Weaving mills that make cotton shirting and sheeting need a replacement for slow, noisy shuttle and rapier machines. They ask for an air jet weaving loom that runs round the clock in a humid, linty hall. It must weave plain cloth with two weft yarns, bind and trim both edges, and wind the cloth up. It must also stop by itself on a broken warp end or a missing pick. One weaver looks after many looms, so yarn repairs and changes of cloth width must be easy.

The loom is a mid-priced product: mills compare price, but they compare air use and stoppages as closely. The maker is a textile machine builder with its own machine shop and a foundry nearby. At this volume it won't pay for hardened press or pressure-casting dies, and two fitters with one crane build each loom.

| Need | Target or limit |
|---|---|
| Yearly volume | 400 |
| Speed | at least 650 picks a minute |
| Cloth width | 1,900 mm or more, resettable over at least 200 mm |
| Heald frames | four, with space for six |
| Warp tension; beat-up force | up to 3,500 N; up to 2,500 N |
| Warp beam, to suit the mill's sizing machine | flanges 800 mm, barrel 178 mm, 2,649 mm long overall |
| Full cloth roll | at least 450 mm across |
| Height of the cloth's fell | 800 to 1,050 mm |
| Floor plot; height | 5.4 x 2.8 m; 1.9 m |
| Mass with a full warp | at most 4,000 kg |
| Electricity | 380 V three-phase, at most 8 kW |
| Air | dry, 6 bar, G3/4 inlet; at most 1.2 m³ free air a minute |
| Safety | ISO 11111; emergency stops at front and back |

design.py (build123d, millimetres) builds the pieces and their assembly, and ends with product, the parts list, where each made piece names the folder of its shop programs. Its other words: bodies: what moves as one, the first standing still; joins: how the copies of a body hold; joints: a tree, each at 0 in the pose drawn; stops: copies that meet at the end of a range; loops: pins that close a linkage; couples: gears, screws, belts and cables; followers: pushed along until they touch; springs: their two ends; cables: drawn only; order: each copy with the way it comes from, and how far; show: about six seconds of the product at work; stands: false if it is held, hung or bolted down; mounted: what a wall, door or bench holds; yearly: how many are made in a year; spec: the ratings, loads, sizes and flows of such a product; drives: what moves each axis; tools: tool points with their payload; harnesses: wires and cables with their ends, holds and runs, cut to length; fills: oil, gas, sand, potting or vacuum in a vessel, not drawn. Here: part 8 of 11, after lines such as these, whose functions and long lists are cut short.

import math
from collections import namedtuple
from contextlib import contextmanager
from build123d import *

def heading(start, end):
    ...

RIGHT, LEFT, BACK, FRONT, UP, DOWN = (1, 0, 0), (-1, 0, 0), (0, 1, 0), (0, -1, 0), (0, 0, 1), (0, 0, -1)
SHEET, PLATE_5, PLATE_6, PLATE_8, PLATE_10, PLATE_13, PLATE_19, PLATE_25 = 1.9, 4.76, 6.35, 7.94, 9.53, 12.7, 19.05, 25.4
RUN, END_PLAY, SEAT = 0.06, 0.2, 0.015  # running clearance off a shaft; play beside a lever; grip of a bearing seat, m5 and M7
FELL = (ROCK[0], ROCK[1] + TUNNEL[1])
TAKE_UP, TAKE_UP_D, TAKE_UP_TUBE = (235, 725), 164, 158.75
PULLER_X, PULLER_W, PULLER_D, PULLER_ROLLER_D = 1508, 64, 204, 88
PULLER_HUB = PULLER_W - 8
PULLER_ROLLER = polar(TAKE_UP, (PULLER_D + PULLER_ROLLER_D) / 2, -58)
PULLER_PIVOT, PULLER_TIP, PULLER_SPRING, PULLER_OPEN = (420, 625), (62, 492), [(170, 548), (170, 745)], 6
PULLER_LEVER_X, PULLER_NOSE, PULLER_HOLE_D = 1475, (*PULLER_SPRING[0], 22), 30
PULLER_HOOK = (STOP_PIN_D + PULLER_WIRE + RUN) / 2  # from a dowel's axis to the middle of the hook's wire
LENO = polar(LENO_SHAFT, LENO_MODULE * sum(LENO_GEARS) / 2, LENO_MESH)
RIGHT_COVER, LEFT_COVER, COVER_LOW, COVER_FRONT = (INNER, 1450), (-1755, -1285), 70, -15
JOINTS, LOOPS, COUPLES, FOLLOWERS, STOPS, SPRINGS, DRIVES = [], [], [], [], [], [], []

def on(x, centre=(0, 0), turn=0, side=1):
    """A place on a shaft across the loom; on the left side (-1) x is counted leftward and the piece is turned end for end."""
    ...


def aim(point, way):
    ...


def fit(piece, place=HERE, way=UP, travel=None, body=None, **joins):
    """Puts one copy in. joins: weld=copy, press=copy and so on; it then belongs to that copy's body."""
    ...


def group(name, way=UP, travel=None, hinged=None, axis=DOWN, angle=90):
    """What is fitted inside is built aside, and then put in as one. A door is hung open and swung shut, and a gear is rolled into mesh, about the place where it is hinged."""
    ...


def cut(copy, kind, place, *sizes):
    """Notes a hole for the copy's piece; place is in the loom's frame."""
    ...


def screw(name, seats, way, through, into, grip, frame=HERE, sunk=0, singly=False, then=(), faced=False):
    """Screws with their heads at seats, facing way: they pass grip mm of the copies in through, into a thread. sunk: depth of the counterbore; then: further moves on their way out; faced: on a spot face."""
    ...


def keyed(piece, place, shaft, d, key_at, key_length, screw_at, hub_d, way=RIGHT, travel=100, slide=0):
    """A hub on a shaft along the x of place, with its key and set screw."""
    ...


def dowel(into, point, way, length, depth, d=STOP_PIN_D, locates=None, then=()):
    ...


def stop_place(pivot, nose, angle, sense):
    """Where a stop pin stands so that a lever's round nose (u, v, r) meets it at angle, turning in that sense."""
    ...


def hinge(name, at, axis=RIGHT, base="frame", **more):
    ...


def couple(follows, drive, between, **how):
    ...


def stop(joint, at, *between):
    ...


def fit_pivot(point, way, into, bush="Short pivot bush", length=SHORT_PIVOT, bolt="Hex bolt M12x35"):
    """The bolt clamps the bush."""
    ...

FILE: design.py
def fit_puller():
    plate, face, pin_x = "Puller plate-1", RIGHT_COVER[1] - SHEET, PULLER_LEVER_X + 20
    dowel(plate, (face, *PULLER_SPRING[1]), RIGHT, 65, 9)
    catch = (face, *stop_place(PULLER_PIVOT, PULLER_NOSE, PULLER_OPEN, 1))
    cut("Right cover side-1", "hole", aim(catch, RIGHT), 14, 5, 0)
    pin = dowel(plate, catch, RIGHT, 65, 29)
    with group("puller lever", RIGHT):
        lever = fit("Puller lever", Pos(PULLER_LEVER_X, 0, 0), body="puller lever")
        dowel(lever, (PULLER_LEVER_X + PLATE_10, *PULLER_SPRING[0]), RIGHT, 28, 9)
        fit("Puller spacer", on(PULLER_LEVER_X, PULLER_ROLLER), RIGHT, body="puller lever")
        roller = fit("Puller roller", on(PULLER_X, PULLER_ROLLER), RIGHT, body="puller roller")
        fit("Puller axle", on(PULLER_LEVER_X, PULLER_ROLLER), RIGHT, 130, press=lever)
    fit_pivot((PULLER_LEVER_X - END_PLAY, *PULLER_PIVOT), RIGHT, "Puller post-1")
    low, high = ([pin_x, y, z + way * PULLER_HOOK] for (y, z), way in zip(PULLER_SPRING, (-1, 1)))
    SPRINGS.append({"copy": fit("Puller spring", Pos(*low) * Rot(0, 0, 90), RIGHT), "from": ["puller lever", low], "to": ["frame", high]})
    wheel = keyed("Puller wheel", on(PULLER_X, TAKE_UP), "Take up journal right-1", 30, 20, 40, -10, 56)
    screw("Flange bolt M16x25", [(PULLER_X + PULLER_HUB, *TAKE_UP)], RIGHT, [], "Take up journal right-1", 0)
    hinge("puller lever", (PULLER_LEVER_X, *PULLER_PIVOT), range=[0, PULLER_OPEN])
    hinge("puller roller", (PULLER_X, *PULLER_ROLLER), base="puller lever")
    stop("puller lever", 0, roller, wheel)
    stop("puller lever", PULLER_OPEN, lever, pin)
    couple("puller roller", "take-up", [roller, wheel], friction=True)


LENO_TURN = heading(LENO, FELL) - 90  # the eyes stand furthest apart, across the line to the fell
